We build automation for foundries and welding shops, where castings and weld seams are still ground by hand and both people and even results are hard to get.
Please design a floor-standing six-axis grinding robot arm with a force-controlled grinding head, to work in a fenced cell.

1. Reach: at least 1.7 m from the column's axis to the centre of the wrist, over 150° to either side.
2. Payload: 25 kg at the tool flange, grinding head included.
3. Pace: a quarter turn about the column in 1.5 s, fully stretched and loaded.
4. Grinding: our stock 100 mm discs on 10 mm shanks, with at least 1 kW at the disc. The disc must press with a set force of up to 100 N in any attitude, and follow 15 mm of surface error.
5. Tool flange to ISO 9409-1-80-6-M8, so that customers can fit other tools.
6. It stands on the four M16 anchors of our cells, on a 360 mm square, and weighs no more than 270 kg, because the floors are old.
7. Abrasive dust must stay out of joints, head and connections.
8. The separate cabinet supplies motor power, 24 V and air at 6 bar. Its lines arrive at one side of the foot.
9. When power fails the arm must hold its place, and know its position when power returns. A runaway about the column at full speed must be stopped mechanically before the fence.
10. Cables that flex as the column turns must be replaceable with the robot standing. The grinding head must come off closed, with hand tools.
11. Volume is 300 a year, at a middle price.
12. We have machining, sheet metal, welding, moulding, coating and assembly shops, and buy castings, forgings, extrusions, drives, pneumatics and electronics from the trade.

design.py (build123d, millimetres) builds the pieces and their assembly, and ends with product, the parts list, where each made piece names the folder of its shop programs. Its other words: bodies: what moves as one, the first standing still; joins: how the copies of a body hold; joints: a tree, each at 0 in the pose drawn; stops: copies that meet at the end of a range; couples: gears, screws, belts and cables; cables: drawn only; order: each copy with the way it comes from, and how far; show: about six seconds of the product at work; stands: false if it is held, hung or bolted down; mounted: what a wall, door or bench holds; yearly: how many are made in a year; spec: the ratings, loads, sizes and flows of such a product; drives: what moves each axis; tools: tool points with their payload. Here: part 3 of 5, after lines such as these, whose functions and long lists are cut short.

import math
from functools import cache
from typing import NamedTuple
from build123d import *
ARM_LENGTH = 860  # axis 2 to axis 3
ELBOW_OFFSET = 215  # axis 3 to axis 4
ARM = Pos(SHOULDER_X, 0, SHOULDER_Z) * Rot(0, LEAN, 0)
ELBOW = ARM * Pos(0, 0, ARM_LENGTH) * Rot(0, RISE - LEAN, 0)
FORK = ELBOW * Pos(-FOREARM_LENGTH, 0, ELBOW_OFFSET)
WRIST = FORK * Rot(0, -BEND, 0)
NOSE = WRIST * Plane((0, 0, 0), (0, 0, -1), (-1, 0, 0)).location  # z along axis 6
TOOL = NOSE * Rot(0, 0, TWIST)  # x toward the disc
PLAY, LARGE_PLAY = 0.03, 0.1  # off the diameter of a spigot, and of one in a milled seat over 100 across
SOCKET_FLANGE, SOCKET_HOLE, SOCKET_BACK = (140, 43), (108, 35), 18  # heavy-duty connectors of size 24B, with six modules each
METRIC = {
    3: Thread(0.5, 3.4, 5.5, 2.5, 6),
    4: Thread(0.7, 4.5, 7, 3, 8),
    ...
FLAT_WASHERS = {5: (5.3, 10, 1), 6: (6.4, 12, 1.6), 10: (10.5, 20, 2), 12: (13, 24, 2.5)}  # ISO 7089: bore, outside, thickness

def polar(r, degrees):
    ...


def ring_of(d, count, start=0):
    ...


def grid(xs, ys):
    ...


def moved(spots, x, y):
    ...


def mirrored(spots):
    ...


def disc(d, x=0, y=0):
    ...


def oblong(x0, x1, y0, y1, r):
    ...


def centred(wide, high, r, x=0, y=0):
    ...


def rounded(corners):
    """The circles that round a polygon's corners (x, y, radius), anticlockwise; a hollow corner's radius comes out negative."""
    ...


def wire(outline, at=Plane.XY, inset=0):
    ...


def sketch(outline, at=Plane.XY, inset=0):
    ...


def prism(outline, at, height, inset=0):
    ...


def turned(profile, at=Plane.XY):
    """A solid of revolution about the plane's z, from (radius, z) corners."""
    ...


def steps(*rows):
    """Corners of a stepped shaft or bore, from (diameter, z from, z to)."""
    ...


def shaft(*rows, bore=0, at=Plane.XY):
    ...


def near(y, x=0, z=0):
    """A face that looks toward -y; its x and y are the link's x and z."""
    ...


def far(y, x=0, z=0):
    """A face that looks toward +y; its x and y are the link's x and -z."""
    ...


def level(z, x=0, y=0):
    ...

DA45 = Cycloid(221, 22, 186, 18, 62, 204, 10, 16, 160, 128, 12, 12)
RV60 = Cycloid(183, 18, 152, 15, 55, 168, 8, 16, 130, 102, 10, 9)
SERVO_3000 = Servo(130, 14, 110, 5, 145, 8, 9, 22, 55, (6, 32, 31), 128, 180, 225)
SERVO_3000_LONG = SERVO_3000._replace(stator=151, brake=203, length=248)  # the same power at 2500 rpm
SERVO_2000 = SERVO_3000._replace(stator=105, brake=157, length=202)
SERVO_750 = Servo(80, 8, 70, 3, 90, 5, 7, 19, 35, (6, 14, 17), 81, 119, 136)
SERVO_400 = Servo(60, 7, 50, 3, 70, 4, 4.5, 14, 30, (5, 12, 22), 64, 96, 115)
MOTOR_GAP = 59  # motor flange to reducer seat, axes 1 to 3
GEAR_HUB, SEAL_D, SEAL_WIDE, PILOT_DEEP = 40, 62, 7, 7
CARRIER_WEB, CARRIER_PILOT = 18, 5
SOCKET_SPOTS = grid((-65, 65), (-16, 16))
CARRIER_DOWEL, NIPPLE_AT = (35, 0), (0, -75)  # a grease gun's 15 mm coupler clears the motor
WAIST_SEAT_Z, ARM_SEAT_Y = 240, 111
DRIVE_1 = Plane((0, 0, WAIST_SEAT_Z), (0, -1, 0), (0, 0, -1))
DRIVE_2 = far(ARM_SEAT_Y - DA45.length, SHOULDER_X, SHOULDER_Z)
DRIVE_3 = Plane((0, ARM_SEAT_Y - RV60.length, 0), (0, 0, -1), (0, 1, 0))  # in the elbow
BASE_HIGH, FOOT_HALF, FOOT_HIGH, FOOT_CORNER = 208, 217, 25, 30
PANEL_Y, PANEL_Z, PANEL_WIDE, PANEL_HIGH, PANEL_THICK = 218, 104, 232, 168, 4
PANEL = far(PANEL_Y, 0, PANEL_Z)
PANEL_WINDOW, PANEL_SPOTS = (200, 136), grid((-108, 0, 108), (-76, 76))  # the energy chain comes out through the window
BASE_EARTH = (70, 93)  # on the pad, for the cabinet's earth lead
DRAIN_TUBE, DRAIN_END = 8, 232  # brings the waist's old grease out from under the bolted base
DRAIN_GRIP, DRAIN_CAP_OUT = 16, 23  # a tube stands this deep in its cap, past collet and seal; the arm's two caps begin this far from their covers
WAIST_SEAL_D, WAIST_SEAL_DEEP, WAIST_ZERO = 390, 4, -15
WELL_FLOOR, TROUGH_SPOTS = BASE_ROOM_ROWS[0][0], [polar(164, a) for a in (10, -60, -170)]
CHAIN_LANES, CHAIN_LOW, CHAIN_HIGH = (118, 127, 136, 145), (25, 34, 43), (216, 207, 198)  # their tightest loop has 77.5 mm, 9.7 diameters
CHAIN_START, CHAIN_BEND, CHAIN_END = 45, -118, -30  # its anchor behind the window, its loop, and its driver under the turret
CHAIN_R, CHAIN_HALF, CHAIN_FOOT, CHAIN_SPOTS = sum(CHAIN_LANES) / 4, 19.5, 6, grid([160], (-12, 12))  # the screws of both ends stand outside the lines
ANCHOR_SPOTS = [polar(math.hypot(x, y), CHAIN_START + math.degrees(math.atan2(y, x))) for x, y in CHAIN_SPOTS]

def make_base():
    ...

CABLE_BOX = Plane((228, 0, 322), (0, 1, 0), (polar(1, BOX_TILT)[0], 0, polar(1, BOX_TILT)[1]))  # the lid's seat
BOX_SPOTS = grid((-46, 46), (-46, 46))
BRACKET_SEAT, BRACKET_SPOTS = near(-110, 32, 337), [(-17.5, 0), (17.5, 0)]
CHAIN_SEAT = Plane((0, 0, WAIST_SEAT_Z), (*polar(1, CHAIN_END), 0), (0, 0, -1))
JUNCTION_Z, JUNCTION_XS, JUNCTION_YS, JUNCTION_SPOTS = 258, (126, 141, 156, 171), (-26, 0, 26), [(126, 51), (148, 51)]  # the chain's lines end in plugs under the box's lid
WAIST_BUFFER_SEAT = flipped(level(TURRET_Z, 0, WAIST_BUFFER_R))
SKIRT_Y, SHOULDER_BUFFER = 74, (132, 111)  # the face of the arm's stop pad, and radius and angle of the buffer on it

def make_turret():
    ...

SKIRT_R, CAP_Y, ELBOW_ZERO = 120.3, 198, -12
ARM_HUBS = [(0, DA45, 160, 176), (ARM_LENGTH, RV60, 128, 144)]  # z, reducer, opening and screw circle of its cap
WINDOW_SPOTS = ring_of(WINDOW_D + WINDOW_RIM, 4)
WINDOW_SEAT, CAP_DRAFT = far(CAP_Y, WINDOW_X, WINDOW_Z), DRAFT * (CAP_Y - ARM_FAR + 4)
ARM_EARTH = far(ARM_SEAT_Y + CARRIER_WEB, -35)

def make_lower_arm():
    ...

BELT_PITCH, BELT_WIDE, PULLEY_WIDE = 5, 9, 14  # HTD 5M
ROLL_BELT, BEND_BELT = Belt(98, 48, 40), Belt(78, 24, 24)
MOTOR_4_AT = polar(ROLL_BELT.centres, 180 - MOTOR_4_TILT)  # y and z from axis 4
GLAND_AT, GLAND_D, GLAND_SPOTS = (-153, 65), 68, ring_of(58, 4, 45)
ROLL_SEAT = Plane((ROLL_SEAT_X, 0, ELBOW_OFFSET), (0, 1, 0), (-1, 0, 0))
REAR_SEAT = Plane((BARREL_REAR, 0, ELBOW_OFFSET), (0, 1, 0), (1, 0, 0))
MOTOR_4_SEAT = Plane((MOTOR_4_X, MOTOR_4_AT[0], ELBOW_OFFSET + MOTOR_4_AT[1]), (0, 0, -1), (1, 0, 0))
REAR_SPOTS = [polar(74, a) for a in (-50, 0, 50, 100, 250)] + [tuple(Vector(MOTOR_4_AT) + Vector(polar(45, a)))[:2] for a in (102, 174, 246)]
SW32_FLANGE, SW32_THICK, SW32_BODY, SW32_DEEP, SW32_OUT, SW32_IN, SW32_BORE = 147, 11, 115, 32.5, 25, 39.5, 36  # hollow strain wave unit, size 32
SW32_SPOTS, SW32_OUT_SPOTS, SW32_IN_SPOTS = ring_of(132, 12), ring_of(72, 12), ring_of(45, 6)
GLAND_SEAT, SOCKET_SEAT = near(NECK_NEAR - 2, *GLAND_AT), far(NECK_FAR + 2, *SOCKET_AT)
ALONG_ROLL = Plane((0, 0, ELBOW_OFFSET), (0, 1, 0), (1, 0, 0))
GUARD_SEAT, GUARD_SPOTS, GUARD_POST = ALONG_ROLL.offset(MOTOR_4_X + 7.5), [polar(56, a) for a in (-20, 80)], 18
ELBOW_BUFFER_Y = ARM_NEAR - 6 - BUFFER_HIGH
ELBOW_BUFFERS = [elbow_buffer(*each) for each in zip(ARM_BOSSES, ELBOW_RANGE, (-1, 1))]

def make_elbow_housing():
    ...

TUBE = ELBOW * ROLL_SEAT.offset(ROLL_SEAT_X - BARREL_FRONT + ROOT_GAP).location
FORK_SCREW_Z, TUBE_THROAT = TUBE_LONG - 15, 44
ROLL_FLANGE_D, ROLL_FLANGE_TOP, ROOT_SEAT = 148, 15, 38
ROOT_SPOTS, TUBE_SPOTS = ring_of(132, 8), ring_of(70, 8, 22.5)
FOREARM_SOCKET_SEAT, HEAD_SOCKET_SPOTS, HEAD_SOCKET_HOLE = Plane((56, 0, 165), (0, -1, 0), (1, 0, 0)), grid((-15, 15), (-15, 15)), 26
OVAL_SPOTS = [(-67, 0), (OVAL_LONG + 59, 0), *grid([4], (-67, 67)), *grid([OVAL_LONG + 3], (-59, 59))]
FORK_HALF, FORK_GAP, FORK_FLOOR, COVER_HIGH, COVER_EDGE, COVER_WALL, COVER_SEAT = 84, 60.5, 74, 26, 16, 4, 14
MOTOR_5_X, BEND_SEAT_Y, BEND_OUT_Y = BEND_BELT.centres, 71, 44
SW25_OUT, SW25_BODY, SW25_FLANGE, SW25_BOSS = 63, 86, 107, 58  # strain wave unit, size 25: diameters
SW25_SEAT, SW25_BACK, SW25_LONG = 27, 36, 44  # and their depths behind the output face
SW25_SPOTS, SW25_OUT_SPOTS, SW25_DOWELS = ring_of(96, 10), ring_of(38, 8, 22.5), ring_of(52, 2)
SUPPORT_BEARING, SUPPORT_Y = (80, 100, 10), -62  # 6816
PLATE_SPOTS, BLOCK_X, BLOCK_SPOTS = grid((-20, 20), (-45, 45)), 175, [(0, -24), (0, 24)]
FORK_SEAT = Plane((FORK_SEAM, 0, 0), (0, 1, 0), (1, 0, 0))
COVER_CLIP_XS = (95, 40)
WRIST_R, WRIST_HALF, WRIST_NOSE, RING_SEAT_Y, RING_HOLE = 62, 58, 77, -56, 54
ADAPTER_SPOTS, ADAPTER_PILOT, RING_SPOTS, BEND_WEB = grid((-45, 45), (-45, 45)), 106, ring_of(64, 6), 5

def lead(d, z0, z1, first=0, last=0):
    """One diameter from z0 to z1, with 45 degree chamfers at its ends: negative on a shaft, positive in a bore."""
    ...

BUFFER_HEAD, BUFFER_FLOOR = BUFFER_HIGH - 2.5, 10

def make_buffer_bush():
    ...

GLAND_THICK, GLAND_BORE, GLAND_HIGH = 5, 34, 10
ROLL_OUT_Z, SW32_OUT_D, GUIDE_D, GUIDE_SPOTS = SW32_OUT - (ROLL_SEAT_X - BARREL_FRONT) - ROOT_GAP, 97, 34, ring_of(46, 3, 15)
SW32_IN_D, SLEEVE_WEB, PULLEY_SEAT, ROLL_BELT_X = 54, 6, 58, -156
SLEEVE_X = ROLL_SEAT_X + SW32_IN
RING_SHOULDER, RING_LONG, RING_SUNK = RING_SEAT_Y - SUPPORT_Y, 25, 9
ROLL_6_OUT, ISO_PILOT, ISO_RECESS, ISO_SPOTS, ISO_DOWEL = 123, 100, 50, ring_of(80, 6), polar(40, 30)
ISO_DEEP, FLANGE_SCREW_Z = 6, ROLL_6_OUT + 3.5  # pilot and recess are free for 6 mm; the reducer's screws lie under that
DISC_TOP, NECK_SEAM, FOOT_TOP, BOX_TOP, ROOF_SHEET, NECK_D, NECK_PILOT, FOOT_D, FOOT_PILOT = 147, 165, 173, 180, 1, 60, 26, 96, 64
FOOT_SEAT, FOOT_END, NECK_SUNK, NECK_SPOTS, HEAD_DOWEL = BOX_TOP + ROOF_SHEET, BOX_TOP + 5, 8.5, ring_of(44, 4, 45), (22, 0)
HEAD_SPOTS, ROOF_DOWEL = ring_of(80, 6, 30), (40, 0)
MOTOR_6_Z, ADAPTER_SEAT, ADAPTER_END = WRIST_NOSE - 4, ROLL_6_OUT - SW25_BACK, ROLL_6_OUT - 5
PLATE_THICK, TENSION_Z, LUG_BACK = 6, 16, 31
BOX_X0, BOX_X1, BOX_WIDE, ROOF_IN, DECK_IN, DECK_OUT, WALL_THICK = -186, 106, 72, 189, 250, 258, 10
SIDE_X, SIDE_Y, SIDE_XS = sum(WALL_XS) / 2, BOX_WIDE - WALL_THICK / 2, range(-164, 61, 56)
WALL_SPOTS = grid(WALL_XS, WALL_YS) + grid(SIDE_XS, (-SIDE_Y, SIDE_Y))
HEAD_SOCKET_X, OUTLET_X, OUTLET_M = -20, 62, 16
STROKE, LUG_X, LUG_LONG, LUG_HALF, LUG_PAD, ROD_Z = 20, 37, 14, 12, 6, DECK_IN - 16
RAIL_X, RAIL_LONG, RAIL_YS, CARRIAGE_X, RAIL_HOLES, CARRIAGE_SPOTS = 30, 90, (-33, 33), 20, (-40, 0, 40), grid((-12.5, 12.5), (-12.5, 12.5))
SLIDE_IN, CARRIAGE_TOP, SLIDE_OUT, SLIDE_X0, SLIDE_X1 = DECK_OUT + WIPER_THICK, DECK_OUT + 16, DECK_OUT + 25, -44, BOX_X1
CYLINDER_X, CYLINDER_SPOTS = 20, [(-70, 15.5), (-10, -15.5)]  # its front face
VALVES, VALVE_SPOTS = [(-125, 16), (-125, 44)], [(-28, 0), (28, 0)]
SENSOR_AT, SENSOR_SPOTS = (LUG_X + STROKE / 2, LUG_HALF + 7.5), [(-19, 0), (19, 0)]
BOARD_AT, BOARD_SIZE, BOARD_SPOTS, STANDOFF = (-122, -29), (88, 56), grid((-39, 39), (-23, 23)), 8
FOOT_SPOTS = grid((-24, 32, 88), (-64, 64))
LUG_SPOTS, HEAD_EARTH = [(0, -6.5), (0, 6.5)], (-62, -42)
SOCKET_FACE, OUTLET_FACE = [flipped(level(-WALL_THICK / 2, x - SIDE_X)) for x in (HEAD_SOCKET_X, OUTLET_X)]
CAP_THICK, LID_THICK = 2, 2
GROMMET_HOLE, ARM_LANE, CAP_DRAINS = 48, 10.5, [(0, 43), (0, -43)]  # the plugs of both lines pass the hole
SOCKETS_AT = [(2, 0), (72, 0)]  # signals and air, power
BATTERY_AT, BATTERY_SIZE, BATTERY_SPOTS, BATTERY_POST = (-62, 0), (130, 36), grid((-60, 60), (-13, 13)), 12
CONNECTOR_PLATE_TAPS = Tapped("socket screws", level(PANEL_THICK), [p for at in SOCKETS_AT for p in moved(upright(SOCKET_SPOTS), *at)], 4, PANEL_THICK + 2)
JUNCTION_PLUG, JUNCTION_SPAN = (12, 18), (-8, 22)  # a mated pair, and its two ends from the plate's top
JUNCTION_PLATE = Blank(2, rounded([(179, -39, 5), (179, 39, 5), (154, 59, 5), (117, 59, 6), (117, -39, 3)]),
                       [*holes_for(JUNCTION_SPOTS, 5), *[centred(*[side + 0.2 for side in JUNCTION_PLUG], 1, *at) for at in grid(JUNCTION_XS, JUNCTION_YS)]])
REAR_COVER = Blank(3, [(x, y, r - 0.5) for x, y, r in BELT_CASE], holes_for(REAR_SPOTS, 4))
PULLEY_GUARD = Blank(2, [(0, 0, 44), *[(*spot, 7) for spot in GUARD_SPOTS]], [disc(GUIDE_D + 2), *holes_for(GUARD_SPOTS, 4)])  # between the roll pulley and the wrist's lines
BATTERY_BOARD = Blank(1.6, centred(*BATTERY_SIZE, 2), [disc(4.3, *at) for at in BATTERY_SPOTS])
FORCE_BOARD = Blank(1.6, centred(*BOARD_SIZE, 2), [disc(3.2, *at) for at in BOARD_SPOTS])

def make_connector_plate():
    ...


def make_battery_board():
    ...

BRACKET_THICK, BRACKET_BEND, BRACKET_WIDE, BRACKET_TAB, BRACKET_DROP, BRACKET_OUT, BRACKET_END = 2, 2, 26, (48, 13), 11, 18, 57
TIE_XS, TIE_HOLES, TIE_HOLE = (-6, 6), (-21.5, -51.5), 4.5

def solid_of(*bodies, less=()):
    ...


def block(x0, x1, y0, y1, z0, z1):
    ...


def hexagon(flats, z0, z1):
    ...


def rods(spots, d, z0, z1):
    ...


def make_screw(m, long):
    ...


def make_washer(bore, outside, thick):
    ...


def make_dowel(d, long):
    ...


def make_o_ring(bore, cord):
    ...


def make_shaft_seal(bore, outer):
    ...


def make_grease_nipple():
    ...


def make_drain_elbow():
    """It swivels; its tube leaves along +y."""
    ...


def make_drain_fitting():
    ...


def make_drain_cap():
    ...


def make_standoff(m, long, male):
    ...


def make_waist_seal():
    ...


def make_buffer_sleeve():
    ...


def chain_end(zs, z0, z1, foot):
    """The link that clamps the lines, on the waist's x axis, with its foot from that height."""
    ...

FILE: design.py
def make_chain_trough():
    inner, outer, top = CHAIN_R - CHAIN_HALF - 1.5, CHAIN_R + CHAIN_HALF + 1.5, CHAIN_LOW[-1] + 13
    section = [(inner, WELL_FLOOR), (outer, WELL_FLOOR), (outer, top), (outer - 1.5, top), (outer - 1.5, WELL_FLOOR + 3), (inner + 1.5, WELL_FLOOR + 3), (inner + 1.5, top), (inner, top)]
    trough = Solid.revolve(Face(Wire.make_polygon([(*polar(r, CHAIN_START - 9), z) for r, z in section])), 245, Axis((0, 0, 0), (0, 0, -1)))
    ears = (WELL_FLOOR, WELL_FLOOR + CHAIN_FOOT)
    return solid_of(trough, *rods(TROUGH_SPOTS, 25, *ears), less=rods(TROUGH_SPOTS, METRIC[6].clearance, *ears))


def make_chain_anchor():
    return chain_end(CHAIN_LOW, WELL_FLOOR, CHAIN_LOW[-1] + 7, WELL_FLOOR)


def make_chain_driver():
    return chain_end(CHAIN_HIGH, CHAIN_HIGH[-1] - 7, WAIST_SEAT_Z, WAIST_SEAT_Z - CHAIN_FOOT)


def make_outlet_gland():
    return solid_of(turned([(0, -8), *steps((OUTLET_M, -8, 0), (18, 0, 19)), (6, 23), (0, 23)]), hexagon(19, 0, 5.5), hexagon(19, 6.5, 15), less=[shaft((10, -8, 16), (7.2, 16, 23))])


def make_outlet_nut():
    return solid_of(hexagon(22, 0, 5), less=[shaft((OUTLET_M, 0, 5))])


def make_cable_tie():
    """Through two holes of the bracket's leg, round the harness."""
    y0, y1 = TIE_HOLES[::-1]
    loop = lambda grow: prism(oblong(y0 - grow, y1 + grow, BRACKET_OUT - 0.5 - grow, BRACKET_OUT + 17.5 + grow, 1.2 + grow), Plane.YZ.offset(-1.5), 3)
    return solid_of(loop(0.5), less=[loop(-0.5)])


def make_p_clip(d):
    across = Plane((d / 2 + 8, 0, d / 2 + 2), (1, 0, 0), (0, 1, 0))
    return solid_of(block(-6, d / 2 + 8, -6, 6, 0, 2), shaft((d + 4, -6, 6), at=across), less=[shaft((d + 0.5, -6, 6), at=across), shaft((5.5, 0, 2))])


# ---------------------------------------------------------------- bought: servo motors, with their bearings, brakes and encoders
def key_shape(servo, x0, x1):
    wide, long, middle = servo.key
    ends = (long - wide) / 2
    return prism([(0, middle - ends, wide / 2), (0, middle + ends, wide / 2)], Plane.YZ.offset(x0), x1 - x0)


def key_span(servo):
    floor = servo.shaft / 2 - servo.key[0] / 2 - 0.5
    return floor, floor + servo.key[0]


def make_key(servo):
    return key_shape(servo, *key_span(servo))


def keyed_bore(servo, z0, z1):
    return [shaft((servo.shaft, z0, z1)), block(0, key_span(servo)[1] + 0.2, -servo.key[0] / 2, servo.key[0] / 2, z0, z1)]


def servo_case(servo, z0, z1):
    """The square case, its corners relieved for the mounting screws."""
    corner = servo.circle / math.sqrt(8) - METRIC[servo.m].head / 2 - 1.5
    reliefs = [prism(centred(40, 40, 5, x, y), level(z0), z1 - z0) for x, y in grid((-corner - 20, corner + 20), (-corner - 20, corner + 20))]
    return prism(centred(servo.side, servo.side, 3), level(z0), z1 - z0).cut(*reliefs)


def is_large(servo):
    return servo.side > 100


TIE_ROD_SPOTS, BRAKE_SPOTS, ENCODER_SPOTS, SMALL_ENCODER_SPOTS = ring_of(134, 4, 60), ring_of(105, 3, 48), ring_of(85, 4, 32), ring_of(66, 4, 45)
ENCODER_STEP, SMALL_ENCODER_STEP = 16, 8
OIL_SEAL = (SERVO_400.shaft + 3, 30)  # in the nose of the wrist motors

@cache
def make_stator(servo):
    flange = prism(centred(servo.side, servo.side, 3), level(-servo.flange), servo.flange) & shaft((servo.circle + 2.5 * servo.m, -20, 0))
    room = shaft((servo.shaft + 3.1, -servo.stator, 8 - servo.stator), (servo.side / 2 + 1, 8 - servo.stator, -servo.flange - 6), (servo.shaft + 3.1, -servo.flange - 6, 6))
    holes = rods(servo.spots, servo.hole, -servo.flange, 0) + rods((TIE_ROD_SPOTS + BRAKE_SPOTS) * is_large(servo), 5, -servo.stator, 11 - servo.stator)
    holes += [shaft((OIL_SEAL[1], servo.pilot_high - SEAL_WIDE, servo.pilot_high))] * (servo == SERVO_400)
    return solid_of(flange, shaft((servo.pilot - PLAY, 0, servo.pilot_high)), servo_case(servo, -servo.stator, -servo.flange), less=[room, *holes])


def shaft_end(servo):
    """Size and depth of the thread in the shaft's end."""
    return (6, 16) if is_large(servo) else (5, 12)


@cache
def make_rotor(servo):
    journal, (m, deep) = servo.shaft + 3, shaft_end(servo)
    body = shaft((journal, -servo.brake - 4, 8.1 - servo.stator), (servo.side / 2, 8.1 - servo.stator, -servo.flange - 6.1), (journal, -servo.flange - 6.1, servo.pilot_high), (servo.shaft, servo.pilot_high, servo.shaft_long))
    return solid_of(body, less=[key_shape(servo, key_span(servo)[0], 20), shaft((m, servo.shaft_long - deep, servo.shaft_long))])


def power_plug(servo):
    """Where the power and brake lead leaves the motor."""
    return Plane((100, 0, 20 - servo.brake) if is_large(servo) else (servo.side / 2 + 11, 0, -servo.stator - 14), (0, 0, 1), (1, 0, 0))


def encoder_plug(servo):
    """Where the encoder's lead leaves; the plug of the wrist motors is angled, and its lead leaves along the case."""
    if servo == SERVO_400:
        return Plane((servo.side / 2 + 5, 0, 11 - servo.length))
    return Plane((60, 0, 14 - servo.length) if is_large(servo) else (servo.side / 2, 0, 6 - servo.length), (0, 0, 1), (1, 0, 0))


@cache
def make_brake(servo):
    z0, z1, plug = -servo.brake, -servo.stator, power_plug(servo)
    less = [shaft((servo.shaft + 4, z0, z1))]
    if not is_large(servo):
        less += rods(SMALL_ENCODER_SPOTS * (servo == SERVO_750), 3, z0, z0 + 8)
        return solid_of(servo_case(servo, z0, z1), prism(centred(22, 18, 2), plug, -12), less=less)
    less += rods(BRAKE_SPOTS, 5.5, z0, z1) + rods(ENCODER_SPOTS, 4, z0, z0 + 12) + rods([polar(62.5, a) for a in range(24, 340, 8)], 4, z0, z1 - 8)
    return solid_of(shaft((124, z0, z1)), prism(centred(30, 30, 3), plug.offset(-24), -20), less=less)


@cache
def make_encoder(servo):
    z0, z1, plug = -servo.length, -servo.brake, encoder_plug(servo)
    less = [shaft((servo.shaft + 6, z1 - 5, z1))]
    if not is_large(servo):
        less += rods(SMALL_ENCODER_SPOTS * (servo == SERVO_750), 3.4, z1 - SMALL_ENCODER_STEP, z1)
        hood = prism(oblong(-18, 4, -7, 7, 2), plug, -10) if servo == SERVO_400 else prism(centred(10, 14, 2), plug, -14)
        return solid_of(shaft((0.72 * servo.side, z0, z1 - SMALL_ENCODER_STEP), (0.92 * servo.side, z1 - SMALL_ENCODER_STEP, z1)), hood, less=less)
    cap = turned([(0, z0), *lead(76, z0, z1 - ENCODER_STEP, -2), *lead(95, z1 - ENCODER_STEP, z1, -1), (0, z1)])
    return solid_of(cap, prism(centred(22, 24, 3), plug.offset(-18), -14), less=less + rods(ENCODER_SPOTS, 4.5, z1 - ENCODER_STEP, z1))


def make_plug(d, long):
    """A round metal plug with its coupling nut; z = 0 where the lead leaves."""
    return shaft((d, -long, -long / 2), (d - 4, -long / 2, -long / 4), (d - 2, -long / 4, 0))


# ---------------------------------------------------------------- bought: reducers
MAIN_BEARING_WIDE, INPUT_TIP, CASE_RING_Z, FACE_RING = 13, 34, -8, (40, 3)


def main_bearing_zs(rv):
    return 2 - rv.rear, rv.length - 24 - MAIN_BEARING_WIDE


@cache
def make_cycloid_case(rv):
    (rear, front), end, seat = main_bearing_zs(rv), rv.length - 10, rv.body - 14
    outside = shaft((rv.body - LARGE_PLAY, -rv.rear, CASE_RING_Z - 2), (rv.body - 4.7, CASE_RING_Z - 2, CASE_RING_Z + 2), (rv.body - LARGE_PLAY, CASE_RING_Z + 2, 0), (rv.flange, 0, rv.thick), (rv.body, rv.thick, end))
    bore = shaft((seat, -rv.rear, rear + MAIN_BEARING_WIDE), (seat - 10, rear + MAIN_BEARING_WIDE, front), (seat, front, end))
    return solid_of(outside, less=[bore, *rods(rv.case_spots, METRIC[rv.m].clearance, 0, rv.thick)])


def make_main_bearing(rv):
    return shaft((rv.body - 14, 0, MAIN_BEARING_WIDE), bore=rv.carrier - 14)


def make_output_seal(rv):
    outer, lip = rv.body / 2 - 7, rv.carrier / 2 - 0.3
    return turned([(outer, 8), (outer, 0), (outer - 1.2, 0), (outer - 1.2, 6), (lip + 1.6, 6), (lip + 1.6, 1), (lip, 1), (lip, 3), (lip + 1, 8)])


@cache
def make_cycloid_carrier(rv):
    (rear, front), top, core = main_bearing_zs(rv), rv.length, rv.carrier - 14.06
    body = shaft((rv.carrier - 4, -rv.rear, rear - 0.03), (core, rear - 0.03, front + MAIN_BEARING_WIDE + 0.03), (rv.carrier - LARGE_PLAY, front + MAIN_BEARING_WIDE + 0.03, top))
    groove = shaft((FACE_RING[0] + 7.6, top - 2.35, top), bore=FACE_RING[0] - 0.2)
    return solid_of(body, less=[shaft((GEAR_HUB + 3, -rv.rear, 4), (28, 4, top)), groove, *rods(rv.out_spots, rv.out_m, top - 21, top), *rods([CARRIER_DOWEL], 8, top - 11, top)])


@cache
def make_input_gear():
    """In the motor's coordinates."""
    servo, tip = SERVO_3000, MOTOR_GAP + INPUT_TIP
    body = turned([(0, 6), *lead(GEAR_HUB, 6, MOTOR_GAP + 2, 0, -2), *steps((22, MOTOR_GAP + 2, tip - 16), (26, tip - 16, tip)), (0, tip)])
    return solid_of(body, less=[*keyed_bore(servo, 6, servo.shaft_long), shaft((6.6, 6, tip))])


def make_hollow_unit_housing():
    body = shaft((SW32_BODY - LARGE_PLAY, -SW32_DEEP, 0), (SW32_FLANGE, 0, SW32_THICK), (SW32_BODY, SW32_THICK, 20))
    room = shaft((SW32_IN_D + 0.1, -SW32_DEEP, -24), (86, -24, 4), (104, 4, 14), (SW32_OUT_D + 0.1, 14, 20))
    return solid_of(body, less=[room, *rods(SW32_SPOTS, 5.5, 0, SW32_THICK)])


def make_hollow_unit_output():
    body = shaft((83, -22, 4.05), (103.9, 4.05, 13.95), (SW32_OUT_D - PLAY, 13.95, SW32_OUT))
    return solid_of(body, less=[shaft((80, -22, 4.05), (44.1, 4.05, SW32_OUT)), *rods(SW32_OUT_SPOTS, 5, SW32_OUT - 9, SW32_OUT)])


def make_hollow_unit_input():
    body = shaft((SW32_IN_D - PLAY, -SW32_IN, -23.9), (79, -23.9, -10), (44, -10, SW32_OUT - 1), bore=SW32_BORE)
    return solid_of(body, less=rods(SW32_IN_SPOTS, 4, -SW32_IN, 8 - SW32_IN))


@cache
def make_wrist_unit_case():
    """z = 0 is the output face."""
    body = shaft((SW25_BOSS - PLAY, -SW25_LONG, -SW25_BACK), (SW25_FLANGE, -SW25_BACK, -SW25_SEAT), (SW25_BODY - PLAY, -SW25_SEAT, -4))
    room = shaft((50, -SW25_LONG, -35), (SW25_OUT + 0.1, -35, -14), (74, -14, -7), (SW25_OUT + 0.1, -7, -4))
    return solid_of(body, less=[room, *rods(SW25_SPOTS, 5.5, -SW25_BACK, -SW25_SEAT)])


@cache
def make_wrist_unit_output():
    body = shaft((SW25_OUT - 1, -34.5, -13.95), (73.9, -13.95, -7.05), (SW25_OUT - PLAY, -7.05, 0))
    return solid_of(body, less=[shaft((50, -34.5, -16), (12, -16, -10)), *rods(SW25_OUT_SPOTS, 6, -12, 0), *rods(SW25_DOWELS, 6, -8, 0)])


def make_bend_generator():
    """With an input shaft like the motor's, and in a motor's coordinates."""
    servo, face = SERVO_400, BEND_OUT_Y - FORK_FLOOR
    body = shaft((48, face + 17, face + SW25_BACK), (49.9, face + SW25_BACK, face + SW25_LONG), (servo.shaft, face + SW25_LONG, servo.shaft_long))
    return solid_of(body, less=[key_shape(servo, key_span(servo)[0], 20)])


def make_flange_generator():
    """In the motor's coordinates."""
    servo = SERVO_400
    return solid_of(shaft((48, 8, servo.shaft_long + 3), bore=5.5), less=keyed_bore(servo, 8, servo.shaft_long))


# ---------------------------------------------------------------- bought: belts and pulleys
BELT_BACK, BELT_LAND = 1.17, 0.57
BELT_TOOTH = [(-1.8, 0), (-1.3, 1.2), (-0.6, 1.9), (0.6, 1.9), (1.3, 1.2), (1.8, 0)]  # along the belt, depth


def belt_lean(belt):
    return math.asin((belt.radii[0] - belt.radii[1]) / belt.centres)


def on_belt(belt, s, h):
    """The point s along the loop, clockwise from the top of the driven pulley, and h outside the pitch line."""
    (r1, r2), a, c = belt.radii, belt_lean(belt), belt.centres
    run, wrap = c * math.cos(a), r2 * (math.pi - 2 * a)
    if s < run:
        return (r1 + h) * math.sin(a) + s * math.cos(a), (r1 + h) * math.cos(a) - s * math.sin(a)
    if s < run + wrap:
        x, y = polar(r2 + h, math.degrees(math.pi / 2 - a - (s - run) / r2))
        return c + x, y
    s -= run + wrap
    if s < run:
        return c + (r2 + h) * math.sin(a) - s * math.cos(a), -(r2 + h) * math.cos(a) - s * math.sin(a)
    return polar(r1 + h, math.degrees(a - math.pi / 2 - (s - run) / r1))


def pulley_turns(belt):
    """How far each pulley is turned, so that a gap takes a tooth."""
    a, (r1, r2) = belt_lean(belt), belt.radii
    past = (BELT_PITCH / 2 - belt.centres * math.cos(a)) % BELT_PITCH
    return math.degrees(math.pi / 2 - a + BELT_PITCH / 2 / r1), math.degrees(math.pi / 2 - a - past / r2)


def make_belt(belt):
    at, (r1, r2) = level(-BELT_WIDE / 2), belt.radii
    teeth = [on_belt(belt, (k + 0.5) * BELT_PITCH + u, -BELT_LAND - h) for k in range(belt.teeth) for u, h in BELT_TOOTH]
    with BuildPart() as part:
        extrude(sketch([(0, 0, r1 + BELT_BACK), (belt.centres, 0, r2 + BELT_BACK)], at), amount=BELT_WIDE)
        extrude(Face(Wire.make_polygon([(x, y, at.origin.Z) for x, y in teeth])), amount=BELT_WIDE, dir=(0, 0, 1), mode=Mode.SUBTRACT)
    return part.part


@cache
def make_pulley(teeth, servo=None):
    """Those on a keyed shaft have one flange, so that the belt slides on from the side."""
    r, half = teeth * BELT_PITCH / (2 * math.pi), PULLEY_WIDE / 2
    rim = [(*polar(r - BELT_LAND - 0.02 - 1.08 * h, math.degrees((k * BELT_PITCH + 1.1 * u) / r)), 1.5 - half) for k in range(teeth) for u, h in BELT_TOOTH]
    wheel = Solid.extrude(Face(Wire.make_polygon(rim)), (0, 0, PULLEY_WIDE - 1.5))
    bore = [*(keyed_bore(servo, -half, half) if servo else [shaft((PULLEY_SEAT, -half, half))]), shaft((4, -r, 0), at=Plane.YZ)]
    flanges = [shaft((2 * r + 4, z, z + 1.5)) for z in ([-half] if servo else [-half, half - 1.5])]
    return solid_of(wheel, *flanges, less=bore)


# ---------------------------------------------------------------- bought: connectors
ELBOW_PLUG_HIGH, HOOD_ENTRIES, HOOD_OUTLET = 100, (-26, 26), (0, -40, 22)


def bulkhead(*more, less=()):
    """The housing with the back of its inserts; its locking levers are left off."""
    long, wide = SOCKET_HOLE
    flange, body, back = prism(centred(*SOCKET_FLANGE, 4), level(0), 4), prism(centred(120, SOCKET_FLANGE[1], 6), level(4), 25), prism(centred(long - 4, wide - 1, 3), level(0), -SOCKET_BACK)
    return solid_of(flange, body, back, *more, less=[*rods(SOCKET_SPOTS, 4.5, 0, 4), *less])


def make_base_socket():
    return bulkhead(less=[prism(centred(*SOCKET_HOLE, 3), level(15), 14)])


def make_elbow_socket():
    """With its hood, and a gland for each line."""
    hood = Solid.make_loft([wire(centred(120, SOCKET_FLANGE[1], 6), level(z), inset) for z, inset in ((29, 0), (85, 2))], ruled=True)
    return bulkhead(hood, *rods(grid(HOOD_ENTRIES, [0]), 32, 85, ELBOW_PLUG_HIGH))


def make_junction_plug():
    """Socket and plug, mated. The socket's two ears snap over the plate, whose top is z = 0."""
    (wide, long), (z0, z1) = JUNCTION_PLUG, JUNCTION_SPAN
    barb = Face(Wire.make_polygon([(-3, y, z) for y, z in ((-long / 2 - 0.6, 0), (long / 2 + 0.6, 0), (long / 2, 3), (-long / 2, 3))]))
    collar = prism(centred(wide + 1.5, long + 3, 1), level(-JUNCTION_PLATE.thick), -1.5)
    gaps = [block(-wide, wide, y - 0.6, y + 0.6, -JUNCTION_PLATE.thick, z1 - 10) for y in (1.6 - long / 2, long / 2 - 1.6)]
    return solid_of(prism(centred(wide, long, 1), level(z0), z1 - z0), collar, Solid.extrude(barb, (6, 0, 0)), less=gaps)


def make_head_socket():
    """With its angled plug."""
    _, y, z = HOOD_OUTLET
    return solid_of(prism(centred(38, 38, 4), level(0), 3), shaft((25.5, -14, 0), (27, 0, z + 12)), shaft((20, 0, -y), at=near(0, 0, z)), less=rods(HEAD_SOCKET_SPOTS, 3.4, 0, 3))


# ---------------------------------------------------------------- bought: the head's guides, cylinder, valves, sensor and spindle
CYLINDER_LONG, CYLINDER_HIGH, CYLINDER_PORTS, VALVE_HIGH = 80, 32, (-67, -11), 26
CYLINDER_STROKE, PISTON_LONG, FRONT_COVER = 30, 10, 20  # the slide uses the middle of the stroke, so that the piston never meets a cover
PISTON_X = -FRONT_COVER - (CYLINDER_STROKE + STROKE) / 2
ALONG_ROD = Plane((0, 0, CYLINDER_HIGH / 2), (0, 1, 0), (1, 0, 0))
SPINDLE_HIGH, SPINDLE_LONG, SPINDLE_HALF, SPINDLE_FOOT = 60, 148, 53, 6
NUT_Z, DISC_Z, DISC_D, SHANK_D, CAP_SPOTS, RIM_SPOTS = (48, 74), 98, 100, 10, ring_of(66, 6), ring_of(92, 4, 45)
DISC_THICK, DISC_SUNK = 4, 3  # its centre is depressed, and the arbor's head lies under the face
SPINDLE = Plane((SLIDE_X1, 0, SLIDE_OUT + SPINDLE_HIGH), (0, 0, -1), (1, 0, 0))
COLLET_Z = (NUT_Z[1] - 34, NUT_Z[1])
COLLET_CONE = [(12.5 - 24 * math.tan(math.radians(8)), COLLET_Z[0]), (12.5, NUT_Z[1] - 10)]
SPINDLE_FOOT_SPOTS = [(y, x - SLIDE_X1) for x, y in FOOT_SPOTS]


def make_rail():
    spots = [(x, 0) for x in RAIL_HOLES]
    grooves = [block(-RAIL_LONG / 2, RAIL_LONG / 2, y - 1.2, y + 1.2, 5.5, 8) for y in (-7.5, 7.5)]
    return solid_of(block(-RAIL_LONG / 2, RAIL_LONG / 2, -7.5, 7.5, 0, 10), less=[*grooves, *rods(spots, 3.5, 0, 10), *rods(spots, 6, 5.5, 10)])


def make_carriage():
    room = [block(-30, 30, -7.53, 7.53, 4, 5.53), block(-30, 30, -6.33, 6.33, 5, 9), block(-30, 30, -7.53, 7.53, 7.97, 10.03)]
    return solid_of(block(-29.4, 29.4, -16, 16, 4, 16), less=[*room, *rods(CARRIAGE_SPOTS, 3, 11.5, 16)])


def make_cylinder_body():
    """x = 0 is its front face, z = 0 its seat."""
    room = shaft((25.05, -FRONT_COVER - CYLINDER_STROKE - PISTON_LONG, -FRONT_COVER), (10.05, -FRONT_COVER, 0), at=ALONG_ROD)
    fittings = rods([(x, 0) for x in CYLINDER_PORTS], 9, CYLINDER_HIGH, CYLINDER_HIGH + 10)
    return solid_of(prism(oblong(-CYLINDER_LONG, 0, -20, 20, 2), level(0), CYLINDER_HIGH), *fittings, less=[room, *rods(mirrored(CYLINDER_SPOTS), 4.5, 0, CYLINDER_HIGH)])


ROD_END = LUG_X - LUG_LONG / 2 - CYLINDER_X


def make_cylinder_rod():
    return solid_of(shaft((25, PISTON_X - PISTON_LONG, PISTON_X), (10, PISTON_X, ROD_END), at=ALONG_ROD), less=[shaft((6, ROD_END - 13, ROD_END), at=ALONG_ROD)])


def make_valve():
    ports = [shaft((8, 35, 41), at=Plane((0, y, z), (0, 1, 0), (1, 0, 0))) for y, z in ((0, 7), (0, 20))]
    return solid_of(block(-35, 35, -11, 11, 0, VALVE_HIGH), *ports, less=rods(VALVE_SPOTS, 3.4, 0, VALVE_HIGH))


def make_travel_sensor():
    return solid_of(block(-23, 23, -5, 5, 0, 12), less=rods(SENSOR_SPOTS, 3.4, 0, 12))


def make_magnet():
    return shaft((4, 0, 2))


def make_spindle_case():
    """z = 0 is the front of the finned case, +x toward its foot."""
    h, c, back = SPINDLE_HALF, 17, level(-SPINDLE_LONG)
    section = rounded([(h + 2, c - h, 3), (h + 2, h - c, 3), (h + 2 - c, h, 3), (c - h - 4, h, 3), (-h - 4, h - c, 3), (-h - 4, c - h, 3), (c - h - 4, -h, 3), (h + 2 - c, -h, 3)])
    fins = [centred(3.4, 12, 1.5, x, y) for x, y in grid(range(-23, 20, 7), (-h, h))] + [centred(12, 3.4, 1.5, -h - 4, y) for y in range(-28, 29, 7)]
    fins += [disc(9, x, y) for x, y in grid((-34, 30), (-h, h)) + grid((-h + 3.5, h - 5.5), (7.5 - h, h - 7.5))]
    foot = Plane((SPINDLE_HIGH - SPINDLE_FOOT, 0, 0), (0, 1, 0), (1, 0, 0))
    with BuildPart() as case:
        extrude(sketch(section, back), amount=SPINDLE_LONG)
        for gap in fins:
            extrude(sketch(gap, back), amount=SPINDLE_LONG, mode=Mode.SUBTRACT)
        extrude(sketch(oblong(-h + 6, h - 6, 6 - SPINDLE_LONG, 0, 1), foot), amount=SPINDLE_FOOT)
        for y, z in SPINDLE_FOOT_SPOTS[1::2]:
            extrude(sketch(centred(2 * BOX_WIDE - 1, 20, 3, 0, z), foot), amount=SPINDLE_FOOT)
        add(shaft((94, -SPINDLE_LONG - 8, -SPINDLE_LONG)))  # rear shield
        add(shaft((24, h - 8, h + 16), at=near(0, 0, -40)))  # socket
        add([shaft((30.1, -138, -122), (57, -122, -12), (35.1, -12, 0)), *rods(RIM_SPOTS, 4, -11, 0), *[prism(disc(6.6, *at), foot, SPINDLE_FOOT) for at in SPINDLE_FOOT_SPOTS]], mode=Mode.SUBTRACT)
    return case.part


def make_spindle_shield():
    body = turned([(17.55, 0), *lead(104, 0, 13, 0, -1.5), *lead(82, 13, 23, 0, -1), *lead(48, 23, 27, 0, -1), (17.55, 27)])
    return solid_of(body, less=rods(CAP_SPOTS, 4, 11, 23) + rods(RIM_SPOTS, 4.5, 0, 8) + rods(RIM_SPOTS, 8, 8, 13))


def make_spindle_shaft():
    body = shaft((30, -136, -121.9), (56, -121.9, -12.1), (35, -12.1, 30), (32, 30, NUT_Z[1] - 10))
    return solid_of(body, less=[turned([(0, COLLET_Z[0]), *COLLET_CONE, (0, NUT_Z[1] - 10)]), *[block(x - 4, x + 4, -16, 16, 34, 44) for x in (-17.5, 17.5)]])


def make_collet_nut():
    z0, z1 = NUT_Z
    body = turned([(16, z0), *lead(46, z0, z1, -1, -4), (10, z1), (10, z1 - 3), (12.5, z1 - 7), (16, z1 - 7)])
    return solid_of(body, less=rods(ring_of(46, 6), 6, z0 + 12, z1))


def make_collet():
    """ER25: slit from both ends in turn, and closed by the nut and the shaft's 8 degree cone."""
    z0, z1 = COLLET_Z
    body = turned([(SHANK_D / 2, z0), *COLLET_CONE, (12.5, z1 - 7), (10, z1 - 3), (10, z1), (SHANK_D / 2, z1)])
    slits = [Rot(0, 0, 45 * k) * block(-15, 15, -0.3, 0.3, *((z0 + 5, z1), (z0, z1 - 5))[k % 2]) for k in range(4)]
    return solid_of(body, less=slits)


def make_disc_arbor():
    seat = DISC_Z - DISC_SUNK
    back = seat - DISC_THICK
    slots = [block(-11, 11, -1.5, 1.5, seat + 1, seat + 2), block(-1.5, 1.5, -11, 11, seat + 1, seat + 2)]
    return solid_of(shaft((SHANK_D, 42, back - 2), (24, back - 2, back), (SHANK_D, back, seat), (26, seat, seat + 2)), less=[hexagon(5, seat - 2, seat + 2), *slots])


def make_grinding_disc():
    seat, back = DISC_Z - DISC_SUNK, DISC_Z - DISC_THICK
    return turned([(SHANK_D / 2, back - DISC_SUNK), (16, back - DISC_SUNK), (20, back), *lead(DISC_D, back, DISC_Z, -1, -0.5), (17, DISC_Z), (14, seat), (SHANK_D / 2, seat)])


# ---------------------------------------------------------------- where the drives and covers lie
FLIP, STILL = Rot(180, 0, 0), Location()
REDUCER_1, REDUCER_2, REDUCER_3 = DRIVE_1.location, DRIVE_2.location, ELBOW * DRIVE_3.location
CARRIER_1, CARRIER_2, CARRIER_3 = REDUCER_1, ARM * far(ARM_SEAT_Y - DA45.length).location, ARM * far(ARM_SEAT_Y - RV60.length, 0, ARM_LENGTH).location
REDUCER_4, REDUCER_5, REDUCER_6 = ELBOW * ROLL_SEAT.location, FORK * near(BEND_OUT_Y).location, NOSE * Pos(0, 0, ROLL_6_OUT)
OUTPUT_5, OUTPUT_6 = WRIST * near(BEND_OUT_Y).location, TOOL * Pos(0, 0, ROLL_6_OUT)
MOTOR_1, MOTOR_2, MOTOR_3 = [at * Pos(0, 0, -MOTOR_GAP) for at in (REDUCER_1, REDUCER_2, REDUCER_3)]
MOTOR_4, MOTOR_5, MOTOR_6 = ELBOW * MOTOR_4_SEAT.location, FORK * far(FORK_FLOOR, MOTOR_5_X).location, NOSE * Pos(0, 0, MOTOR_6_Z) * Rot(0, 0, 90)
BELT_4 = ELBOW * Plane((ROLL_BELT_X, 0, ELBOW_OFFSET), (0, *MOTOR_4_AT), (1, 0, 0)).location
BELT_5 = FORK * far(FORK_FLOOR + SERVO_400.key[2]).location
DRIVEN_4, DRIVER_4 = [BELT_4 * Pos(x, 0, 0) * Rot(0, 0, a) for x, a in zip((0, ROLL_BELT.centres), pulley_turns(ROLL_BELT))]
DRIVEN_4 *= Rot(0, 0, 90)  # its set screw toward the motor
DRIVEN_5, DRIVER_5 = [BELT_5 * Pos(x, 0, 0) * Rot(0, 0, a) for x, a in zip((0, BEND_BELT.centres), pulley_turns(BEND_BELT))]
ROTOR_4, ROTOR_5, INPUT_5 = DRIVER_4 * Pos(0, 0, -SERVO_750.key[2]), DRIVER_5 * Pos(0, 0, -SERVO_400.key[2]), DRIVEN_5 * Pos(0, 0, -SERVO_400.key[2])
SLEEVE, THROAT_SEAT = ELBOW * ALONG_ROLL.offset(SLEEVE_X).location, FORK * FORK_SEAT.location
RING, SUPPORT = WRIST * near(RING_SEAT_Y).location, WRIST * near(SUPPORT_Y).location
COVERS = [FORK * turn * Pos(0, -FORK_HALF, 0) for turn in (STILL, FLIP)]
CAPS = [ARM * far(CAP_Y, 0, z).location for z in (0, ARM_LENGTH)]
PLATE, BRACKET, LID = PANEL.location, BRACKET_SEAT.location, CABLE_BOX.location
BATTERY = PLATE * Pos(*BATTERY_AT, 0) * FLIP * Rot(0, 0, 90)
JUNCTION = Pos(0, 0, JUNCTION_Z)
TENSIONER = FORK * far(FORK_FLOOR, BLOCK_X).location
DECK = TOOL * Pos(0, 0, DECK_IN)
CYLINDER, BOARD, SENSOR = [DECK * Pos(*at, 0) * FLIP for at in ((CYLINDER_X, 0), BOARD_AT, SENSOR_AT)]
RAILS, CARRIAGES = [[TOOL * Pos(x, y, DECK_OUT) for y in RAIL_YS] for x in (RAIL_X, CARRIAGE_X)]
LUG, SPINDLE_AT, BOX_MIDDLE = TOOL * Pos(LUG_X, 0, 0), TOOL * SPINDLE.location, (ROOF_IN + DECK_IN) / 2
FAR_PANEL, NEAR_PANEL = TOOL * far(-SIDE_Y, SIDE_X, BOX_MIDDLE).location, TOOL * near(SIDE_Y, SIDE_X, BOX_MIDDLE).location
HEAD_SOCKET, OUTLET, FOREARM_SOCKET = FAR_PANEL * SOCKET_FACE.location, FAR_PANEL * OUTLET_FACE.location, TUBE * FOREARM_SOCKET_SEAT.location
ALONG_X = Rot(0, 90, 0)
HARNESS_CLIP, CONDUIT_CLIPS = ARM * WINDOW_SEAT.location * FLIP, [FORK * far(FORK_HALF + COVER_HIGH, x).location * Rot(0, 0, -90) for x in COVER_CLIP_XS]
BUFFERS = [WAIST_BUFFER_SEAT.location, ARM * near(SKIRT_Y, *polar(*SHOULDER_BUFFER)).location, *[ELBOW * far(ELBOW_BUFFER_Y, *at).location for at in ELBOW_BUFFERS]]
LUG_PADS = [LUG * Plane((side * LUG_LONG / 2, 0, (DECK_IN + DECK_OUT) / 2), (0, 0, 1), (side, 0, 0)).location for side in (-1, 1)]
GUARD = ELBOW * GUARD_SEAT.location
CAP_OUTLETS = [at * Pos(*spot, 0) for at, spot in zip(CAPS, CAP_DRAINS)]
EARTH_LUGS = [ARM * ARM_EARTH.location * Rot(0, 0, -90), DECK * Pos(*HEAD_EARTH, 0) * FLIP]
DRAINS = [at * Pos(0, 0, rv.length + CARRIER_WEB) for at, rv in ((CARRIER_1, DA45), (CARRIER_2, DA45), (CARRIER_3, RV60))]
COPPER_RING, BONDED_SEAL = (10.2, 14, 1), (6.7, 11, 1)
DRAIN_ELBOWS = [at * Pos(0, 0, COPPER_RING[2]) * Rot(0, 0, turn) for at, turn in zip(DRAINS[1:], (0, 180))]


def on(at, z, spots=((0, 0),), under=False):
    """Places on a face at height z of a frame; under: they look down its z."""
    return [at * Pos(x, y, z) * (FLIP if under else STILL) for x, y in spots]


def motor_screws(at, servo):
    return on(at, -servo.flange, servo.spots, True)


LARGE_MOTORS = [(MOTOR_1, SERVO_3000), (MOTOR_2, SERVO_3000_LONG), (MOTOR_3, SERVO_2000)]
# Class 12.9, with thread locker except on earth screws, and on hard washers (300 HV); tightened as class 8.8 where the thread or the head's seat is aluminium
SCREWS = {  # ISO 4762: size, length, body, places
    "Connector plate screw": (5, 10, "base", on(PLATE, PANEL_THICK, PANEL_SPOTS)),
    "Base socket screw": (4, 8, "base", on(PLATE, PANEL_THICK + 4, CONNECTOR_PLATE_TAPS.spots)),
    "Base earth screw": (5, 8, "base", on(PLATE, 0, [BASE_EARTH])),
    "Battery post screw": (4, 10, "base", on(BATTERY, -PANEL_THICK, BATTERY_SPOTS, True)),
    "Battery board screw": (4, 6, "base", on(BATTERY, BATTERY_POST + BATTERY_BOARD.thick, BATTERY_SPOTS)),
    "Waist carrier screw": (12, 35, "base", on(CARRIER_1, DA45.length + CARRIER_WEB, DA45.out_spots)),
    "Trough screw": (6, 20, "base", on(STILL, WELL_FLOOR + CHAIN_FOOT, TROUGH_SPOTS)),
    "Anchor screw": (6, 20, "base", on(STILL, WELL_FLOOR + CHAIN_FOOT, ANCHOR_SPOTS)),
    "Waist case screw": (10, 40, "turret", on(REDUCER_1, DA45.thick, DA45.case_spots)),
    "Shoulder case screw": (10, 40, "turret", on(REDUCER_2, DA45.thick, DA45.case_spots)),
    "Waist motor screw": (8, 30, "turret", motor_screws(MOTOR_1, SERVO_3000)),
    "Shoulder motor screw": (8, 30, "turret", motor_screws(MOTOR_2, SERVO_3000)),
    "Lid screw": (5, 10, "turret", on(LID, LID_THICK, BOX_SPOTS)),
    "Chain screw": (6, 16, "turret", on(CHAIN_SEAT.location, CHAIN_FOOT, CHAIN_SPOTS)),
    "Junction screw": (5, 10, "turret", on(JUNCTION, -JUNCTION_PLATE.thick, JUNCTION_SPOTS, True)),
    "Waist buffer screw": (6, 50, "turret", on(BUFFERS[0], BUFFER_FLOOR)),
    "Bracket screw": (5, 10, "turret", on(BRACKET, BRACKET_THICK, BRACKET_SPOTS)),
    "Shoulder carrier screw": (12, 35, "lower arm", on(CARRIER_2, DA45.length + CARRIER_WEB, DA45.out_spots)),
    "Elbow carrier screw": (10, 35, "lower arm", on(CARRIER_3, RV60.length + CARRIER_WEB, RV60.out_spots)),
    "Shoulder buffer screw": (6, 50, "lower arm", on(BUFFERS[1], BUFFER_FLOOR)),

    "Arm cap screw": (5, 10, "lower arm", [p for at, hub in zip(CAPS, ARM_HUBS) for p in on(at, CAP_THICK, ring_of(hub[3], 6))]),
    "Window screw": (5, 10, "lower arm", on(ARM * WINDOW_SEAT.location, CAP_THICK, WINDOW_SPOTS)),
    "Harness clip screw": (5, 10, "lower arm", on(HARNESS_CLIP, -CAP_THICK, under=True)),
    "Arm earth screw": (5, 8, "lower arm", on(EARTH_LUGS[0], 1)),
    "Elbow case screw": (8, 35, "elbow", on(REDUCER_3, RV60.thick, RV60.case_spots)),
    "Elbow motor screw": (8, 30, "elbow", motor_screws(MOTOR_3, SERVO_2000)),
    "Elbow buffer screw": (6, 50, "elbow", [p for at in BUFFERS[2:] for p in on(at, BUFFER_FLOOR)]),
    "Guard screw": (4, 8, "elbow", on(GUARD, GUARD_POST + PULLEY_GUARD.thick, GUARD_SPOTS)),
    "Roll reducer screw": (5, 25, "elbow", on(REDUCER_4, SW32_THICK, SW32_SPOTS)),
    "Roll motor screw": (5, 20, "elbow", motor_screws(MOTOR_4, SERVO_750)),
    "Rear cover screw": (4, 10, "elbow", on(ELBOW * REAR_SEAT.location, REAR_COVER.thick, REAR_SPOTS)),
    "Gland plate screw": (4, 12, "elbow", on(ELBOW * GLAND_SEAT.location, GLAND_THICK, GLAND_SPOTS)),
    "Elbow socket screw": (4, 12, "elbow", on(ELBOW * SOCKET_SEAT.location, 4, SOCKET_SPOTS)),
    "Roll encoder screw": (3, 14, "elbow", on(MOTOR_4, -SERVO_750.brake - SMALL_ENCODER_STEP, SMALL_ENCODER_SPOTS, True)),
    "Sleeve screw": (4, 12, "roll input", on(SLEEVE, SLEEVE_WEB, SW32_IN_SPOTS)),
    "Roll flange screw": (5, 16, "forearm", on(TUBE, ROLL_FLANGE_TOP - 5.5, SW32_OUT_SPOTS)),
    "Guide tube screw": (3, 10, "forearm", on(TUBE, ROLL_FLANGE_TOP + 4, GUIDE_SPOTS)),
    "Root screw": (6, 35, "forearm", on(TUBE, ROOT_SEAT, ROOT_SPOTS)),
    "Fork screw": (6, 30, "forearm", on(TUBE, FORK_SCREW_Z, TUBE_SPOTS, True)),
    "Forearm socket screw": (3, 10, "forearm", on(FOREARM_SOCKET, 3, HEAD_SOCKET_SPOTS)),
    "Clip screw": (5, 14, "forearm", [p for at in CONDUIT_CLIPS for p in on(at, 2)]),
    "Bend reducer screw": (5, 20, "forearm", on(REDUCER_5, -SW25_BACK, SW25_SPOTS, True)),
    "Bend motor screw": (4, 12, "forearm", motor_screws(MOTOR_5, SERVO_400)),
    "Motor plate screw": (5, 14, "forearm", on(MOTOR_5, PLATE_THICK, PLATE_SPOTS)),
    "Tension block screw": (4, 20, "forearm", on(TENSIONER, 13, BLOCK_SPOTS)),
    "Tension screw": (4, 20, "forearm", [TENSIONER * Pos(5, 0, TENSION_Z) * ALONG_X]),
    "Cover screw": (4, 22, "forearm", [p for at in COVERS for p in on(at * near(-COVER_SEAT).location, 0, OVAL_SPOTS)]),
    "Bend output screw": (6, 16, "wrist", on(OUTPUT_5, BEND_WEB, SW25_OUT_SPOTS)),
    "Bearing ring screw": (4, 22, "wrist", on(RING, RING_LONG - RING_SUNK, RING_SPOTS)),
    "Flange motor screw": (4, 14, "wrist", motor_screws(MOTOR_6, SERVO_400)),
    "Flange reducer screw": (5, 20, "wrist", on(REDUCER_6, -SW25_SEAT, SW25_SPOTS)),
    "Wrist adapter screw": (6, 25, "wrist", on(NOSE, WRIST_NOSE + 11, ADAPTER_SPOTS)),
    "Generator screw": (5, 12, "flange rotor", on(MOTOR_6, SERVO_400.shaft_long + 3)),
    "Tool flange screw": (6, 14, "tool", on(TOOL, FLANGE_SCREW_Z, SW25_OUT_SPOTS)),
    "Adapter screw": (8, 20, "tool", on(TOOL, DISC_TOP, ISO_SPOTS)),
    "Neck screw": (8, 25, "tool", on(TOOL, FOOT_END - NECK_SUNK, NECK_SPOTS)),
    "Foot screw": (6, 16, "tool", on(TOOL, FOOT_TOP, HEAD_SPOTS, True)),
    "Roof screw": (3, 12, "tool", on(TOOL, BOX_TOP + 4.5, WALL_SPOTS, True)),
    "Deck screw": (3, 12, "tool", on(TOOL, DECK_OUT - 3.5, WALL_SPOTS)),
    "Rail screw": (3, 10, "tool", [p for at in RAILS for p in on(at, 5.5, grid(RAIL_HOLES, [0]))]),
    "Cylinder screw": (4, 40, "tool", on(CYLINDER, CYLINDER_HIGH, mirrored(CYLINDER_SPOTS))),
    "Valve screw": (3, 32, "tool", [p for at in VALVES for p in on(DECK, -VALVE_HIGH, moved(VALVE_SPOTS, *at), True)]),
    "Sensor screw": (3, 18, "tool", on(SENSOR, 12, SENSOR_SPOTS)),
    "Force board screw": (3, 6, "tool", on(BOARD, STANDOFF + FORCE_BOARD.thick, BOARD_SPOTS)),
    "Head socket screw": (3, 12, "tool", on(HEAD_SOCKET, 3, HEAD_SOCKET_SPOTS)),
    "Head earth screw": (5, 8, "tool", on(EARTH_LUGS[1], 1)),
    "Carriage screw": (3, 8, "slide", [p for at in CARRIAGES for p in on(at, SLIDE_OUT - DECK_OUT - 5, CARRIAGE_SPOTS)]),
    "Lug screw": (5, 20, "slide", on(LUG, SLIDE_OUT - 8, LUG_SPOTS)),
    "Rod screw": (6, 25, "slide", [LUG * Pos(LUG_LONG / 2, 0, ROD_Z) * ALONG_X]),
    "Spindle screw": (6, 16, "slide", on(TOOL, SLIDE_OUT + SPINDLE_FOOT, FOOT_SPOTS)),
    "Shield screw": (4, 10, "slide", on(SPINDLE_AT, 23, CAP_SPOTS)),
    "Shield rim screw": (4, 16, "slide", on(SPINDLE_AT, 8, RIM_SPOTS)),
}
for joint, body, (at, servo) in zip(("Waist", "Shoulder", "Elbow"), ("turret", "turret", "elbow"), LARGE_MOTORS):
    SCREWS[f"{joint} brake screw"] = (5, 60, body, on(at, -servo.brake, BRAKE_SPOTS, True))
    SCREWS[f"{joint} stator screw"] = (5, 8, body, on(at, -servo.stator, TIE_ROD_SPOTS, True))  # the heads of its tie rods
    SCREWS[f"{joint} encoder screw"] = (4, 25, body, on(at, -servo.brake - ENCODER_STEP, ENCODER_SPOTS, True))
    SCREWS[f"{joint} gear screw"] = (6, 50, f"{joint.lower()} rotor", on(at, MOTOR_GAP + INPUT_TIP))
WASHED = ("Base earth", "Shoulder carrier", "Elbow carrier", "Arm earth", "Roll motor", "Fork", "Bend output", "Head earth")
SEALED = ("Waist gear", "Shoulder gear", "Elbow gear")  # so that no grease gets down the gear's bore and past the input seal
WASHERS = {**{f"{name} washer": FLAT_WASHERS[SCREWS[f"{name} screw"][0]] for name in WASHED}, **{f"{name} washer": BONDED_SEAL for name in SEALED}}
BRIGHT = tuple(f"{name} screw" for name in ("motor", "stator", "brake", "encoder", "Lid", "Bracket", "Gland plate", "Root", "Cover", "Rear cover", "Wrist adapter", "Adapter", "Foot", "Spindle"))  # zinc flake coated


def seats(name):
    """The places of a set of screws, or of their washers."""
    return SCREWS[name.replace("washer", "screw")][3]


def washers(name):
    return [at * make_washer(*WASHERS[name]) for at in seats(name)]


def screws(name):
    lift = WASHERS.get(name.replace("screw", "washer"), [0])[-1]
    return [at * Pos(0, 0, lift) * make_screw(*SCREWS[name][:2]) for at in seats(name)]


def ring_in(at, groove):
    return at * groove.at.offset(-groove.depth / 2).location * make_o_ring(*groove.ring)


def set_screw_at(pulley, bore):
    return pulley * Pos(-bore / 2 - 6, 0, 0) * Rot(0, -90, 0)


if __name__ == "__main__":
    assembly = Compound(children=[
        # base
        STILL * make_base(),  # Base-1
        PLATE * make_connector_plate(),  # Connector plate-1
        *[at * Rot(0, 0, 90) * make_base_socket() for at in on(PLATE, PANEL_THICK, SOCKETS_AT)],  # Base socket
        *[at * make_standoff(4, BATTERY_POST, False) for at in on(BATTERY, 0, BATTERY_SPOTS)],  # Battery post
        BATTERY * Pos(0, 0, BATTERY_POST) * make_battery_board(),  # Battery board-1
        STILL * make_chain_trough(),  # Chain trough-1
        Rot(0, 0, CHAIN_START) * make_chain_anchor(),  # Chain anchor-1
        Pos(0, 0, BASE_HIGH - WAIST_SEAL_DEEP) * make_waist_seal(),  # Waist seal-1
        # axes 1 to 3
        STILL * make_turret(),  # Turret-1
        ARM * make_lower_arm(),  # Lower arm-1
        ELBOW * make_elbow_housing(),  # Elbow housing-1
        *[at * make_cycloid_case(DA45) for at in (REDUCER_1, REDUCER_2)],  # Large reducer case
        *[at * make_cycloid_carrier(DA45) for at in (CARRIER_1, CARRIER_2)],  # Large reducer carrier
        *[at * Pos(0, 0, z) * make_main_bearing(DA45) for at in (REDUCER_1, REDUCER_2) for z in main_bearing_zs(DA45)],  # Large main bearing
        *[at * Pos(0, 0, DA45.length - 19) * make_output_seal(DA45) for at in (REDUCER_1, REDUCER_2)],  # Large output seal
        *[at * make_input_gear() for at in (MOTOR_1, MOTOR_2)],  # Large input gear
        *[at * Pos(0, 0, CASE_RING_Z) * make_o_ring(DA45.body - 6, 3) for at in (REDUCER_1, REDUCER_2)],  # Large case ring
        REDUCER_3 * make_cycloid_case(RV60),  # Elbow reducer case-1
        CARRIER_3 * make_cycloid_carrier(RV60),  # Elbow reducer carrier-1
        *[REDUCER_3 * Pos(0, 0, z) * make_main_bearing(RV60) for z in main_bearing_zs(RV60)],  # Elbow main bearing
        REDUCER_3 * Pos(0, 0, RV60.length - 19) * make_output_seal(RV60),  # Elbow output seal-1
        MOTOR_3 * make_input_gear(),  # Elbow input gear-1
        REDUCER_3 * Pos(0, 0, CASE_RING_Z) * make_o_ring(RV60.body - 6, 3),  # Elbow case ring-1
        *[at * Pos(0, 0, rv.length - 1.2) * make_o_ring(*FACE_RING) for at, rv in ((CARRIER_1, DA45), (CARRIER_2, DA45), (CARRIER_3, RV60))],  # Carrier ring
        *[at * Pos(*CARRIER_DOWEL, rv.length - 10) * make_dowel(8, 20) for at, rv in ((CARRIER_1, DA45), (CARRIER_2, DA45), (CARRIER_3, RV60))],  # Carrier dowel
        *[at * make_washer(*COPPER_RING) for at in DRAINS],  # Drain ring
        *[at * make_drain_elbow() for at in DRAIN_ELBOWS],  # Drain elbow
        DRAINS[0] * Pos(0, 0, COPPER_RING[2]) * make_drain_fitting(),  # Drain fitting-1
        *[at * make_drain_cap() for at in (far(DRAIN_END, 0, 7).location, *[at * Pos(0, 0, CAP_THICK + DRAIN_CAP_OUT) for at in CAP_OUTLETS])],  # Drain cap
        *[at * make_buffer_bush() for at in BUFFERS],  # Buffer bush
        *[at * make_buffer_sleeve() for at in BUFFERS],  # Buffer sleeve
        *[at * Pos(0, 0, PILOT_DEEP) * make_shaft_seal(GEAR_HUB, SEAL_D) for at, _ in LARGE_MOTORS],  # Input seal
        *[at * Pos(*NIPPLE_AT, 0) * FLIP * make_grease_nipple() for at, _ in LARGE_MOTORS],  # Grease nipple
        *[at * make_key(servo) for at, servo in LARGE_MOTORS],  # Gear key
        MOTOR_1 * make_stator(SERVO_3000),  # Waist stator-1
        MOTOR_1 * make_rotor(SERVO_3000),  # Waist rotor-1
        MOTOR_1 * make_brake(SERVO_3000),  # Waist brake-1
        MOTOR_1 * make_encoder(SERVO_3000),  # Waist encoder-1
        MOTOR_1 * power_plug(SERVO_3000).location * make_plug(22, 24),  # Waist power plug-1
        MOTOR_1 * encoder_plug(SERVO_3000).location * make_plug(18, 18),  # Waist encoder plug-1
        MOTOR_2 * make_stator(SERVO_3000_LONG),  # Shoulder stator-1
        MOTOR_2 * make_rotor(SERVO_3000_LONG),  # Shoulder rotor-1
        MOTOR_2 * make_brake(SERVO_3000_LONG),  # Shoulder brake-1
